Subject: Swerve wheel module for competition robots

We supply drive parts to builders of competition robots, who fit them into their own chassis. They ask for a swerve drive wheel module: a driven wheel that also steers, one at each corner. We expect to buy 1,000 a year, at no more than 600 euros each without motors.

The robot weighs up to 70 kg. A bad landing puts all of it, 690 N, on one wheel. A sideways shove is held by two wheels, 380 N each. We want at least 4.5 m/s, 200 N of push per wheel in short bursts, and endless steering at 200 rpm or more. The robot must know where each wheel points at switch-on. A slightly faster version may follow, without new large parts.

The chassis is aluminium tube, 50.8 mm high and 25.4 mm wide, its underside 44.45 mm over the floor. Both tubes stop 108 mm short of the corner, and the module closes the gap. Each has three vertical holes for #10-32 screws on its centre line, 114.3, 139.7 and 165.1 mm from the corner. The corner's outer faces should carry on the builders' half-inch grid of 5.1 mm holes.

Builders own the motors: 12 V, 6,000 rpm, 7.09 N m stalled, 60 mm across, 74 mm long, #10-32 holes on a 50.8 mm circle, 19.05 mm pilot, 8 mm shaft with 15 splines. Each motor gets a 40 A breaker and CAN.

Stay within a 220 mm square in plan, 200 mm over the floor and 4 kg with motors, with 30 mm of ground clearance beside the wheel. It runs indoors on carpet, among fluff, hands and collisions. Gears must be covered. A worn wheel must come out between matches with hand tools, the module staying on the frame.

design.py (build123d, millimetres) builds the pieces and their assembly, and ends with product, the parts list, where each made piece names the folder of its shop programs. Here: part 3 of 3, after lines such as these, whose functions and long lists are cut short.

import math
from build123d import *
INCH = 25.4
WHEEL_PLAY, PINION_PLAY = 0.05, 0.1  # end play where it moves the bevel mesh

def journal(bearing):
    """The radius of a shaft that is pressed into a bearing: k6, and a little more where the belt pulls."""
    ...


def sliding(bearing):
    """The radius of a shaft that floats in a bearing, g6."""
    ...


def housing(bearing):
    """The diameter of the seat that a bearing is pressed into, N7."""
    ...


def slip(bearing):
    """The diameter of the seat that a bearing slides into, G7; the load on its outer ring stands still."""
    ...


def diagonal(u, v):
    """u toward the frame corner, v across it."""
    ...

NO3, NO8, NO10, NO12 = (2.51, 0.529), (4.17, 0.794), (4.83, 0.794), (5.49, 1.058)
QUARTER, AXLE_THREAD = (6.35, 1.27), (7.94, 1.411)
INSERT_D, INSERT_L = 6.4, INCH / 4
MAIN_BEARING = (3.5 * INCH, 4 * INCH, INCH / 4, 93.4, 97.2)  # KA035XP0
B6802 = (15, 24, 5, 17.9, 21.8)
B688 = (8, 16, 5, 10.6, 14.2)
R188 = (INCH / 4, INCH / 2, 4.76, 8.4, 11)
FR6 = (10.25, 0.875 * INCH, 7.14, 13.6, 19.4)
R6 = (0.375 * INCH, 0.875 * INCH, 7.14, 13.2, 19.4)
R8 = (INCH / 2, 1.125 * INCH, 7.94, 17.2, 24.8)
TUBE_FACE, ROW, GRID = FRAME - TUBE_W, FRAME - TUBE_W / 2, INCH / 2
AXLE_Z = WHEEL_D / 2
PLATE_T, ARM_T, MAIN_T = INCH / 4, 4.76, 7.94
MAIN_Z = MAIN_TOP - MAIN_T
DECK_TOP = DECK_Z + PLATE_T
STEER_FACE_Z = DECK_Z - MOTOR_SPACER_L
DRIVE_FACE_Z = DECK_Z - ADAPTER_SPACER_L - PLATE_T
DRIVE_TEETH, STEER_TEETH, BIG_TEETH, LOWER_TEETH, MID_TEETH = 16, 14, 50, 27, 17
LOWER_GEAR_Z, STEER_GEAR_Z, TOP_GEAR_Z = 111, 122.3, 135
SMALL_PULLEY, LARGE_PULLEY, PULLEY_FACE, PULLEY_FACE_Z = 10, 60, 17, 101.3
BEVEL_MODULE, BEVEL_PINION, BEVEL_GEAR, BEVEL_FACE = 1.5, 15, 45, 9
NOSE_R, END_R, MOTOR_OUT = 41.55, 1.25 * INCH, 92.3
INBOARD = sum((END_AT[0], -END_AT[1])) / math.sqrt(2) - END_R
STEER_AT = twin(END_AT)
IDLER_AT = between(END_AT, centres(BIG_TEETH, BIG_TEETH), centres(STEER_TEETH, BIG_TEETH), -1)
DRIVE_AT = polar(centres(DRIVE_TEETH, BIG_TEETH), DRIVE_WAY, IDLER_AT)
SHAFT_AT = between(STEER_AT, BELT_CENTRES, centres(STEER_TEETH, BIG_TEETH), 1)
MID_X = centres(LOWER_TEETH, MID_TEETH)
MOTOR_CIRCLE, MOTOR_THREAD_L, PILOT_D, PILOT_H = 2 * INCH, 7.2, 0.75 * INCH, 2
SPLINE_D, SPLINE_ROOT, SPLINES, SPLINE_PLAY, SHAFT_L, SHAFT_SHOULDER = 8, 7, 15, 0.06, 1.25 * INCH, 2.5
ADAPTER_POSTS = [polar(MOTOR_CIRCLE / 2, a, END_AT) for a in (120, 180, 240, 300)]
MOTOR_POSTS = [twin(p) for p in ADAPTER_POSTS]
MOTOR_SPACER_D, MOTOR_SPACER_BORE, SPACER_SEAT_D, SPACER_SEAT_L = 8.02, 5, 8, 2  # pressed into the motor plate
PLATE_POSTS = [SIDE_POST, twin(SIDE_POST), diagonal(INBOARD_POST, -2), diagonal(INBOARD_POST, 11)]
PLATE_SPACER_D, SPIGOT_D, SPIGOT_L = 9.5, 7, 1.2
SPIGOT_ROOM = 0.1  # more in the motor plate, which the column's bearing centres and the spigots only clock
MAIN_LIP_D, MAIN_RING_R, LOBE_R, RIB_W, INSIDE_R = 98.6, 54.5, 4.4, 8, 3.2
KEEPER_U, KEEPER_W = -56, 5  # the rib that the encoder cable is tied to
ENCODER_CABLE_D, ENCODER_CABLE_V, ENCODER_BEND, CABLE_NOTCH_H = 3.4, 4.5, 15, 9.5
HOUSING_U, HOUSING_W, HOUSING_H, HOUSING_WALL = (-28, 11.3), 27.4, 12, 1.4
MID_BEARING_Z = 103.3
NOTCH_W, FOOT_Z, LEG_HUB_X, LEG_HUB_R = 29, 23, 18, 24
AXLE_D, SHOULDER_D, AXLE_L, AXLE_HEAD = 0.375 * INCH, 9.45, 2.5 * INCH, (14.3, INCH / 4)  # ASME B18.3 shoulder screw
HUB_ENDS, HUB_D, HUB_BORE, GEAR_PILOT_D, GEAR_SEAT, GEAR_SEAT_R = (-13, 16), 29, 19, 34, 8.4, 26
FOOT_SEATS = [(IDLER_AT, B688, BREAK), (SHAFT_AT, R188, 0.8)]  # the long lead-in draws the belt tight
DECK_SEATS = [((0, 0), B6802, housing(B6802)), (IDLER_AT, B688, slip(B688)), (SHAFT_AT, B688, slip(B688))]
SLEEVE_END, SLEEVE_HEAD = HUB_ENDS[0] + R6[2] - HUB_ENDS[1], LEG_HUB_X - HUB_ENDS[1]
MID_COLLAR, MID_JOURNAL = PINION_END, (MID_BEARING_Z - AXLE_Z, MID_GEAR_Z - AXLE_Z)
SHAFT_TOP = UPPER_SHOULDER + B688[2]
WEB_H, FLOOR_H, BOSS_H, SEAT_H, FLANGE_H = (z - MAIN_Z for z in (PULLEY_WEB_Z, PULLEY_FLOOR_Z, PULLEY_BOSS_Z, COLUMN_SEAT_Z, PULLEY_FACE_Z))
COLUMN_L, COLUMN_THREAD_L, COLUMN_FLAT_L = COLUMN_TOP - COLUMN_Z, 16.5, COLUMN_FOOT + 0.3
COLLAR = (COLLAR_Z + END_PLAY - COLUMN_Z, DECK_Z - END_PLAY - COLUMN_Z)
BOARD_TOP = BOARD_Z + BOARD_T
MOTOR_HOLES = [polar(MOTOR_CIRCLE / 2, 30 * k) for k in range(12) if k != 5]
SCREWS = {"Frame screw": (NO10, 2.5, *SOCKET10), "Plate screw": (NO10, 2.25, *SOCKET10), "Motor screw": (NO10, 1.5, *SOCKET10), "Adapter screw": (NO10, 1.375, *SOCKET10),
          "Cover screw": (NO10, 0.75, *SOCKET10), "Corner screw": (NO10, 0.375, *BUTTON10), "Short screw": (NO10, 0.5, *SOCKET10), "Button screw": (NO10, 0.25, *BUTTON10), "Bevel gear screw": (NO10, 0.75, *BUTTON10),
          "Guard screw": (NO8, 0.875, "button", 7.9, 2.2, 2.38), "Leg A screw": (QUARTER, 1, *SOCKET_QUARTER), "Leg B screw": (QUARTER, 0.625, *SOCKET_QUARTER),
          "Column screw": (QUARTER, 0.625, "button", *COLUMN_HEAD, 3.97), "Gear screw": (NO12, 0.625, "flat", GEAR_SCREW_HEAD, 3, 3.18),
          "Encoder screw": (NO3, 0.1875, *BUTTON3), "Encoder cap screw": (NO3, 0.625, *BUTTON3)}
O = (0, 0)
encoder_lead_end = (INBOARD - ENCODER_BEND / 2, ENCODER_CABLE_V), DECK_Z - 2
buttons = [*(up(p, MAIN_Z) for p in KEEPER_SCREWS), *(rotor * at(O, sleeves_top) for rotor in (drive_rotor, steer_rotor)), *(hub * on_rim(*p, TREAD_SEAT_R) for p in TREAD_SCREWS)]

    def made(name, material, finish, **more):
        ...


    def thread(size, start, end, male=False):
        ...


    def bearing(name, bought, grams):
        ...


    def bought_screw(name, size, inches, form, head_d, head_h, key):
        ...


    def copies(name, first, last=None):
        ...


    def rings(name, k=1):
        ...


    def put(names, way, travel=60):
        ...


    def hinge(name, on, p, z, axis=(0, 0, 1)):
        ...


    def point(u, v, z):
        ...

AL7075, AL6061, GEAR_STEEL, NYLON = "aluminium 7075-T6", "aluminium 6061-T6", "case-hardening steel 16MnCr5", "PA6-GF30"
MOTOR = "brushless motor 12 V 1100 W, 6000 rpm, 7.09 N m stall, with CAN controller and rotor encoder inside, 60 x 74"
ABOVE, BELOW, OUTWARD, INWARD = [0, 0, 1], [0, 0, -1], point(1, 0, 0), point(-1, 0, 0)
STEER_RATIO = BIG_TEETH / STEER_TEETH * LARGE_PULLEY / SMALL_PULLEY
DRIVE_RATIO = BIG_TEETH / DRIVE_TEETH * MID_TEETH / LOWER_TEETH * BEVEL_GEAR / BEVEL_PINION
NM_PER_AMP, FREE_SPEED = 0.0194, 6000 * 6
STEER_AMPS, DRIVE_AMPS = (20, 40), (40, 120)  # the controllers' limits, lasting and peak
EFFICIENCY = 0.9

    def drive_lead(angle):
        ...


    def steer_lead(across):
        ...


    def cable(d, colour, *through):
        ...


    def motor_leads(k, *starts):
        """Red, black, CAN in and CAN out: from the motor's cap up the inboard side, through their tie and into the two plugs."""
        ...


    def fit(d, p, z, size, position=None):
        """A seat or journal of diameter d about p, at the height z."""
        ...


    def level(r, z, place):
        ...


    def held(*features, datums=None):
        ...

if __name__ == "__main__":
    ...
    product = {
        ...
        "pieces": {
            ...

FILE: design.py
            **made("Intermediate gear", GEAR_STEEL, "blackened steel"), **made("Bevel pinion", GEAR_STEEL, "blackened steel"), **made("Bevel gear", GEAR_STEEL, "blackened steel"),
            **made("Spur gear", AL7075, "dark grey anodised aluminium"), **made("Idler shaft", AL7075, "aluminium"), **made("Steering shaft with pulley", AL7075, "aluminium"),
            **made("Intermediate shaft", "alloy steel 42CrMo4", "blackened steel"), **made("Base pulley", AL6061, "aluminium"), **made("Centre column", AL7075, "aluminium"),
            **made("Fork leg A", AL6061, "aluminium"), **made("Fork leg B", AL6061, "aluminium"), **made("Wheel", AL6061, "aluminium"),
            "Motor": {"bought": MOTOR, "material": "aluminium", "finish": "black paint", "grams": 520, "threads": [thread(NO10, (*p, 0), (*p, -MOTOR_THREAD_L)) for p in MOTOR_HOLES]},
            "Motor shaft": {"bought": MOTOR, "material": "steel", "finish": "steel", "grams": 19, "threads": [thread(NO10, (0, 0, SHAFT_L), (0, 0, SHAFT_L - 9.5))]},
            "Motor CAN terminal": {"bought": MOTOR, "material": "PA6", "finish": "#2fc12f plastic", "grams": 1},
            "Timing belt": {"bought": "timing belt HTD 5M, 5 mm pitch, 15 wide, endless, 320 long, 64 teeth", "material": "rubber", "finish": "black rubber", "grams": 16, "flexible": True},
            "Tread": {"bought": "nitrile roughtop tread strip, slit 38.1 wide, for a 4 x 1.5 in wheel", "material": "rubber NBR", "finish": "black rubber", "grams": 53},
            "Magnet": {"bought": "neodymium magnet 6.35 x 12.7, magnetised across its diameter", "material": "neodymium", "finish": "nickel", "grams": 3},
            "Shim": {"bought": "shim ring 8 x 14 x 0.5, steel, DIN 988", "material": "steel", "finish": "steel", "grams": 0.4},
            "Dowel": {"bought": "ISO2338 3x10"},
            "Threaded insert": {"bought": "heat-set insert #10-32 x 0.25 in, tapered, knurled", "material": "brass", "finish": "brass", "threads": [thread(NO10, (0, 0, 0), (0, 0, INSERT_L))]},
            "Axle shoulder screw": {"bought": "shoulder screw 3/8 x 2.5 in, 5/16-18, 12.9, thread lock", "material": "alloy steel", "finish": "blackened steel",
                                    "threads": [thread(AXLE_THREAD, (0, 0, -AXLE_L), (0, 0, -AXLE_L - INCH / 2), True)]},
            "Power plug": {"bought": "keyed two-pole power connector plug XT90, 90 A lasting, 120 A peak, 10 AWG", "material": "PA6", "finish": "black plastic", "grams": 8},
            "CAN plug": {"bought": "keyed 4-way connector plug, 3 mm pitch, 5 A", "material": "PA6", "finish": "black plastic", "grams": 2},
            "Encoder plug": {"bought": "keyed 6-way connector plug, 3 mm pitch, 5 A", "material": "PA6", "finish": "black plastic", "grams": 2},
            **{name: {"bought": "cable tie 2.5 x 100, nylon, 80 N", "material": "PA6", "finish": "black plastic", "grams": 0.2, "flexible": True} for name in ("Cable tie", "Lead tie")},
            **bearing("Main bearing", "thin section bearing 88.9 x 101.6 x 6.35, four-point, shielded, 6.6 kN", 75),
            **bearing("Bearing 6802", "BEARING 6802", 7), **bearing("Bearing 688", "BEARING 688", 4),
            **bearing("Bearing R188", "ball bearing R188ZZ, 6.35 x 12.7 x 4.76", 2.2), **bearing("Flanged bearing", "flanged ball bearing 10.25 x 22.225 x 7.14, shielded", 12),
            **bearing("Bearing R6", "ball bearing R6ZZ, 9.525 x 22.225 x 7.14", 11), **bearing("Bearing R8", "ball bearing R8ZZ, 12.7 x 28.575 x 7.94", 19),
            **{name: entry for key, sizes in SCREWS.items() for name, entry in bought_screw(key, *sizes).items()}},
        "bodies": {
            "frame": ["Main plate-1"],
            "steering": ["Base pulley-1", "Main bearing inner ring-1", "Centre column-1", "Magnet-1", "Column screw-1", "Fork leg A-1", "Fork leg B-1", *copies("Leg A screw", 2), *copies("Leg B screw", 2),
                         *copies("Dowel", 4), "Axle shoulder screw-1", "Wheel spacer-1", "Bearing R6 inner ring-1", "Bearing R8 inner ring-1", "Flanged bearing outer ring-1", "Bearing 688 outer ring-4",
                         *copies("Bearing 6802 inner ring", 3)],
            "wheel": ["Wheel-1", "Tread-1", "Bevel gear-1", *copies("Bevel gear screw", 6), *copies("Button screw", 8, 11), "Bearing R6 outer ring-1", "Bearing R8 outer ring-1"],
            "intermediate": ["Intermediate shaft-1", "Intermediate gear-1", "Gear screw-1", "Bevel pinion-1", "Shim-1", "Flanged bearing inner ring-1", "Bearing 688 inner ring-4"],
            "double gear": ["Double gear wheel-1", "Double gear pinion-1", *copies("Bearing 6802 outer ring", 2)],
            "idler": ["Idler shaft-1", "Spur gear-1", *copies("Bearing 688 inner ring", 2)],
            "drive rotor": ["Motor shaft-1", "Drive pinion-1", "Long pinion spacer-1", "Short pinion spacer-1", "Button screw-6"],
            "steering shaft": ["Steering shaft with pulley-1", "Spur gear-2", "Gear spacer-1", "Bearing R188 inner ring-1", "Bearing 688 inner ring-3"],
            "steering rotor": ["Motor shaft-2", "Steering pinion-1", "Long pinion spacer-2", "Short pinion spacer-2", "Button screw-7"]},
        "joins": [
            *([f"{name} {ring} ring-{k}", seat, "press"] for name, k, *seats_of in (  # the other rings slide in their seats, or are clamped
                ("Main bearing", 1, "Main plate-1", "Base pulley-1"), ("Flanged bearing", 1, "Base pulley-1", "Intermediate shaft-1"),
                ("Bearing R188", 1, None, "Steering shaft with pulley-1"), ("Bearing 688", 1, None, "Idler shaft-1"),
                ("Bearing 688", 2, None, "Idler shaft-1"), ("Bearing 688", 3, None, "Steering shaft with pulley-1"), ("Bearing 688", 4, "Fork leg B-1"),
                ("Bearing 6802", 1, "Double gear pinion-1"), ("Bearing 6802", 2, "Double gear wheel-1"), ("Bearing 6802", 3, "Motor plate-1"),
                ("Bearing R6", 1, "Wheel-1"), ("Bearing R8", 1, "Wheel-1")) for ring, seat in zip(("outer", "inner"), seats_of) if seat),
            *([name, "Motor plate-1", "press"] for name in (*copies("Motor spacer", 4), *copies("Adapter spacer", 4))),
            ["Double gear pinion-1", "Double gear wheel-1", "press"], *([name, "Base pulley-1", "press"] for name in copies("Dowel", 4)),
            *([name, "Middle cover-1", "press"] for name in copies("Threaded insert", 2)),
            *([name, "Corner guard-1", "press"] for name in copies("Threaded insert", 3, 4)),
            ["Magnet-1", "Centre column-1", "glue"], ["Cable tie-1", "Motor plate-1", "tie"], *([name, "Middle cover-1", "tie"] for name in copies("Lead tie", 2))],
        "joints": [
            hinge("steering", "frame", O, MAIN_Z + MAIN_BEARING[2] / 2), hinge("wheel", "steering", O, AXLE_Z, OUTWARD),
            hinge("intermediate", "steering", diagonal(MID_X, 0), MID_BEARING_Z), hinge("double gear", "steering", O, STEER_GEAR_Z),
            hinge("idler", "frame", IDLER_AT, TOP_GEAR_Z), hinge("drive rotor", "frame", DRIVE_AT, DRIVE_FACE_Z),
            hinge("steering shaft", "frame", SHAFT_AT, STEER_GEAR_Z), hinge("steering rotor", "frame", STEER_AT, STEER_FACE_Z)],
        # The drive train is a differential: the idler meshes the double gear's turn against the frame, which is its own turn plus the fork's.
        "couples": [
            {"follows": "intermediate", "drive": "wheel", "ratio": BEVEL_GEAR / BEVEL_PINION, "between": ["Bevel pinion-1", "Bevel gear-1"]},
            {"follows": "double gear", "drive": "intermediate", "ratio": -MID_TEETH / LOWER_TEETH, "between": ["Double gear pinion-1", "Intermediate gear-1"]},
            {"follows": "idler", "drive": "double gear", "ratio": -1, "between": ["Spur gear-1", "Double gear wheel-1"]},
            {"follows": "drive rotor", "drive": "idler", "ratio": -BIG_TEETH / DRIVE_TEETH, "between": ["Drive pinion-1", "Spur gear-1"]},
            {"follows": "steering shaft", "drive": "steering", "ratio": LARGE_PULLEY / SMALL_PULLEY, "between": ["Steering shaft with pulley-1", "Base pulley-1"], "belt": "Timing belt-1"},
            {"follows": "steering rotor", "drive": "steering shaft", "ratio": -BIG_TEETH / STEER_TEETH, "between": ["Steering pinion-1", "Spur gear-2"]}],
        # The steering motor's current is held low for the belt, which has under three teeth in mesh on the small pulley. Scrubbing at rest asks 2 to 7 N m, and the drive's reaction up to 7.3.
        "drives": [
            {"joint": "steering", "by": ["Motor-2", "Motor shaft-2"], "rated": round(NM_PER_AMP * STEER_AMPS[0] * STEER_RATIO * EFFICIENCY, 1), "peak": round(NM_PER_AMP * STEER_AMPS[1] * STEER_RATIO * EFFICIENCY, 1),
             "speed": round(FREE_SPEED / STEER_RATIO), "brake": False},
            {"joint": "wheel", "by": ["Motor-1", "Motor shaft-1"], "rated": round(NM_PER_AMP * DRIVE_AMPS[0] * DRIVE_RATIO * EFFICIENCY, 1), "peak": round(NM_PER_AMP * DRIVE_AMPS[1] * DRIVE_RATIO * EFFICIENCY, 1),
             "speed": round(FREE_SPEED / DRIVE_RATIO), "brake": False, "with": "steering"}],
        # Rails, all from the chassis: its 12 V battery behind a 120 A main breaker, which is the stop; the controllers also cut out when the enable signal on CAN is lost.
        #   12 V, 40 A breaker -> Power plug-1 -> red and black 10 AWG leads -> controller in the drive motor
        #   12 V, 40 A breaker -> Power plug-2 -> red and black 10 AWG leads -> controller in the steering motor
        #   Each controller limits what it draws from its rail to 70 A for one second, then 40 A; the drive motor has its 120 A up to 1500 rpm, a quarter of its speed
        #   CAN -> CAN plug-1 and CAN plug-2 -> one twisted pair into each motor and one back out; the chassis chains the plugs and terminates the bus
        #   12 V, 1 A fuse, and CAN in and out -> Encoder plug-1 -> six-core cable -> socket J1 of the encoder board, which makes its own 3.3 V (50 mA)
        # Each motor's rotor encoder is wired inside it, and its cap grips its leads. There is no brake or fan, and no cable crosses a joint.
        "cables": [
            *motor_leads(0, *map(drive_lead, (59.5, 68.5, 81, 76))), *motor_leads(1, *map(steer_lead, (12, 7, -1.5, 2))),
            cable(ENCODER_CABLE_D, "black", ["frame", point(HOUSING_U[0] + 3, 0, DECK_TOP + BOARD_TOP + 2), INWARD], ["frame", point(KEEPER_U, 0, DECK_TOP + ENCODER_CABLE_D / 2 + 0.2), INWARD],
                  ["frame", point(INBOARD + ENCODER_BEND / 2, ENCODER_CABLE_V, encoder_lead_end[1] + ENCODER_BEND), INWARD], ["frame", point(*encoder_lead_end[0], encoder_lead_end[1]), BELOW])],
        "order": [
            {"put": ["Main plate-1"]}, put(rings("Main bearing"), BELOW), put(copies("Button screw", 5), BELOW),
            {"group": "pulley", "steps": [
                {"put": ["Base pulley-1"]}, put(copies("Dowel", 4), BELOW), put(rings("Flanged bearing"), BELOW), put("Intermediate shaft-1", BELOW),
                put("Intermediate gear-1", ABOVE), put("Gear screw-1", ABOVE)]},
            put("@pulley", ABOVE), put("Bevel pinion-1", BELOW), put("Shim-1", BELOW),
            {"group": "leg B", "steps": [{"put": ["Fork leg B-1"]}, put(rings("Bearing 688", 4), ABOVE)]},
            put("@leg B", BELOW), put(copies("Leg B screw", 2), ABOVE),
            {"group": "steering shaft", "steps": [
                {"put": ["Steering shaft with pulley-1"]}, put(rings("Bearing R188"), BELOW), put("Spur gear-2", ABOVE), put("Gear spacer-1", ABOVE), put(rings("Bearing 688", 3), ABOVE)]},
            put("@steering shaft", ABOVE), {"put": ["Timing belt-1"], "in_place": "wound"},
            {"group": "double gear", "steps": [{"put": ["Double gear wheel-1"]}, put("Double gear pinion-1", BELOW), put(rings("Bearing 6802", 1), BELOW), put(rings("Bearing 6802", 2), ABOVE)]},
            put("@double gear", ABOVE), put("Centre column-1", ABOVE), put("Column screw-1", BELOW), put("Magnet-1", ABOVE),
            {"group": "idler", "steps": [{"put": ["Idler shaft-1"]}, put(rings("Bearing 688", 1), BELOW), put("Spur gear-1", ABOVE), put(rings("Bearing 688", 2), ABOVE)]},
            put("@idler", ABOVE), put(copies("Plate spacer", 4), ABOVE),
            {"group": "middle cover", "steps": [{"put": ["Middle cover-1"]}, put(copies("Threaded insert", 2), ABOVE)]},
            put("@middle cover", ABOVE, 70),
            {"group": "motor plate", "steps": [
                {"put": ["Motor plate-1"]}, put(rings("Bearing 6802", 3), BELOW), put([*copies("Motor spacer", 4), *copies("Adapter spacer", 4)], BELOW)]},
            put("@motor plate", ABOVE), put(copies("Plate screw", 4), ABOVE, 70),
            {"group": "drive motor", "steps": [
                {"put": ["Motor-1", "Motor shaft-1", "Motor CAN terminal-1"]}, put("Adapter plate-1", ABOVE), put(copies("Short screw", 3), ABOVE), put("Long pinion spacer-1", ABOVE),
                put("Drive pinion-1", ABOVE), put("Short pinion spacer-1", ABOVE), put("Button screw-6", ABOVE)]},
            put("@drive motor", BELOW, 120), put(copies("Adapter screw", 4), ABOVE),
            {"group": "steering motor", "steps": [
                {"put": ["Motor-2", "Motor shaft-2", "Motor CAN terminal-2"]}, put("Steering pinion-1", ABOVE), put("Long pinion spacer-2", ABOVE), put("Short pinion spacer-2", ABOVE),
                put("Button screw-7", ABOVE)]},
            put("@steering motor", BELOW, 120), put(copies("Motor screw", 4), ABOVE),
            {"group": "wheel", "steps": [
                {"put": ["Wheel-1"]}, put(rings("Bearing R6"), INWARD), put(rings("Bearing R8"), OUTWARD), put("Wheel spacer-1", OUTWARD), put("Bevel gear-1", OUTWARD),
                put(copies("Bevel gear screw", 6), INWARD), {"put": ["Tread-1"], "in_place": "wound"},
                *(put(f"Button screw-{8 + k}", list((place * Pos(0, 0, 1)).position - place.position), 20) for k, place in enumerate(buttons[7:]))]},
            {"put": ["@wheel"], "path": [point(-4.7, 0, 0), [0, 0, -110]]},
            {"put": ["Fork leg A-1"], "path": [[0, 0, -5], point(-14, 0, 0), [0, 0, -90]]}, put(copies("Leg A screw", 2), BELOW), put("Axle shoulder screw-1", INWARD, 90),
            put("Encoder base-1", ABOVE), put(copies("Encoder screw", 2), ABOVE), put("Encoder board-1", ABOVE), put("Encoder cap-1", ABOVE), put("Encoder cap screw-1", ABOVE),
            {"put": ["Cable tie-1"], "in_place": "tied"}, put(copies("Guard spacer", 3), ABOVE), put("Encoder guard-1", ABOVE), put(copies("Guard screw", 3), ABOVE),
            # The plugs are crimped on their leads beforehand and come in with them
            put([*copies("Power plug", 2), *copies("CAN plug", 2), "Encoder plug-1"], INWARD), {"put": copies("Lead tie", 2), "in_place": "tied"},
            put("Top cover-1", ABOVE), put(copies("Cover screw", 2), ABOVE),
            {"group": "corner guard", "steps": [{"put": ["Corner guard-1"]}, put(copies("Threaded insert", 3, 4), BELOW)]},
            # The frame screws clamp the chassis's two 2 x 1 in tubes between the plates; the tubes belong to the chassis and are left out
            put("@corner guard", BELOW), put("Lower plate-1", BELOW), put(copies("Corner screw", 2), BELOW), put(copies("Frame screw", 6), BELOW, 70)],
        "show": [{"move": {"wheel": 360}, "seconds": 1.5}, {"move": {"steering": 90, "wheel": 720}, "seconds": 1.5}, {"move": {"steering": -135, "wheel": 1080}, "seconds": 2},
                 {"move": {"steering": 0, "wheel": 1440}, "seconds": 1.5}],
        "carries": [{"on": ["Tread-1"], "newtons": 690, "way": ABOVE},  # the whole of a 70 kg robot on one wheel; 172 N on four
                    {"on": ["Tread-1"], "newtons": 380, "way": OUTWARD}],  # shoved sideways on two wheels

        "tolerances": {
            "Main plate": held(fit(housing(MAIN_BEARING), O, MAIN_BEARING[2] / 2, "JS7", 0.04), *(fit(slip(size), p, MAIN_T - size[2] / 2, "JS7", 0.04) for p, size, _ in FOOT_SEATS),
                               *(fit(SPIGOT_D, p, MAIN_T - SPIGOT_L / 2, "H8", 0.04) for p in PLATE_POSTS), datums=[[ROW, -TUBE_FACE, MAIN_T], [0, MAIN_LIP_D / 2, MAIN_T - 0.8]]),
            "Motor plate": held(*(fit(d, p, size[2] / 2, "JS7", 0.04) for p, size, d in DECK_SEATS), *(fit(SPIGOT_D + SPIGOT_ROOM, p, SPIGOT_L / 2, "H8", 0.04) for p in PLATE_POSTS),
                                *(fit(SPACER_SEAT_D, p, SPACER_SEAT_L / 2, "JS7", 0.04) for p in MOTOR_POSTS + ADAPTER_POSTS), datums=[point(NOSE_R - 2, 0, 0), [0, housing(B6802) / 2, B6802[2] / 2]]),
            **{name: held(fit(MOTOR_SPACER_D, O, SPACER_SEAT_L, "js7")) for name in ("Motor spacer", "Adapter spacer")},
            **{name: held(fit(2 * journal(foot), O, -foot[2] / 2, "js6"), fit(2 * journal(B688), O, SHAFT_TOP - B688[2] / 2, "js6")) for name, foot in (("Idler shaft", B688), ("Steering shaft with pulley", R188))},
            "Base pulley": held(fit(2 * journal(MAIN_BEARING), O, MAIN_BEARING[2] / 2, "js6"), fit(housing(FR6), (MID_X, 0), BOSS_H - 2, "JS7", 0.04)),
            "Centre column": held(*(fit(2 * sliding(B6802), O, z, "js6") for z in (COLLAR[0] / 2, COLUMN_L - 3))),
            "Intermediate shaft": held(fit(2 * sliding(B688), O, FOOT_Z - B688[2] / 2, "js6"), fit(2 * journal(FR6), O, sum(MID_JOURNAL) / 2, "js6")),
            "Fork leg B": held(fit(housing(B688), (MID_X, 0), FOOT_Z - B688[2] / 2, "JS7", 0.04)),
            "Wheel": held(fit(housing(R8), O, HUB_ENDS[1] - R8[2] / 2, "JS7"), fit(housing(R6), O, HUB_ENDS[0] + R6[2] / 2, "JS7"),
                          level(HUB_BORE / 2 + 1, HUB_ENDS[1] - R8[2], 0.02), level(HUB_BORE / 2 + 1, HUB_ENDS[0] + R6[2], 0.02), level(GEAR_SEAT_R - 1, GEAR_SEAT, 0.02)),
            "Wheel spacer": held(fit(2 * sliding(R8), O, SLEEVE_END / 2, "js6"), level(R8[0] / 2 + 0.8, WHEEL_PLAY, 0.02))},
        "stands": False, "mounted": ["Main plate-1"], "part_of": "competition robot chassis",
        "spec": {"grams": 3150, "volts": 12},
    }
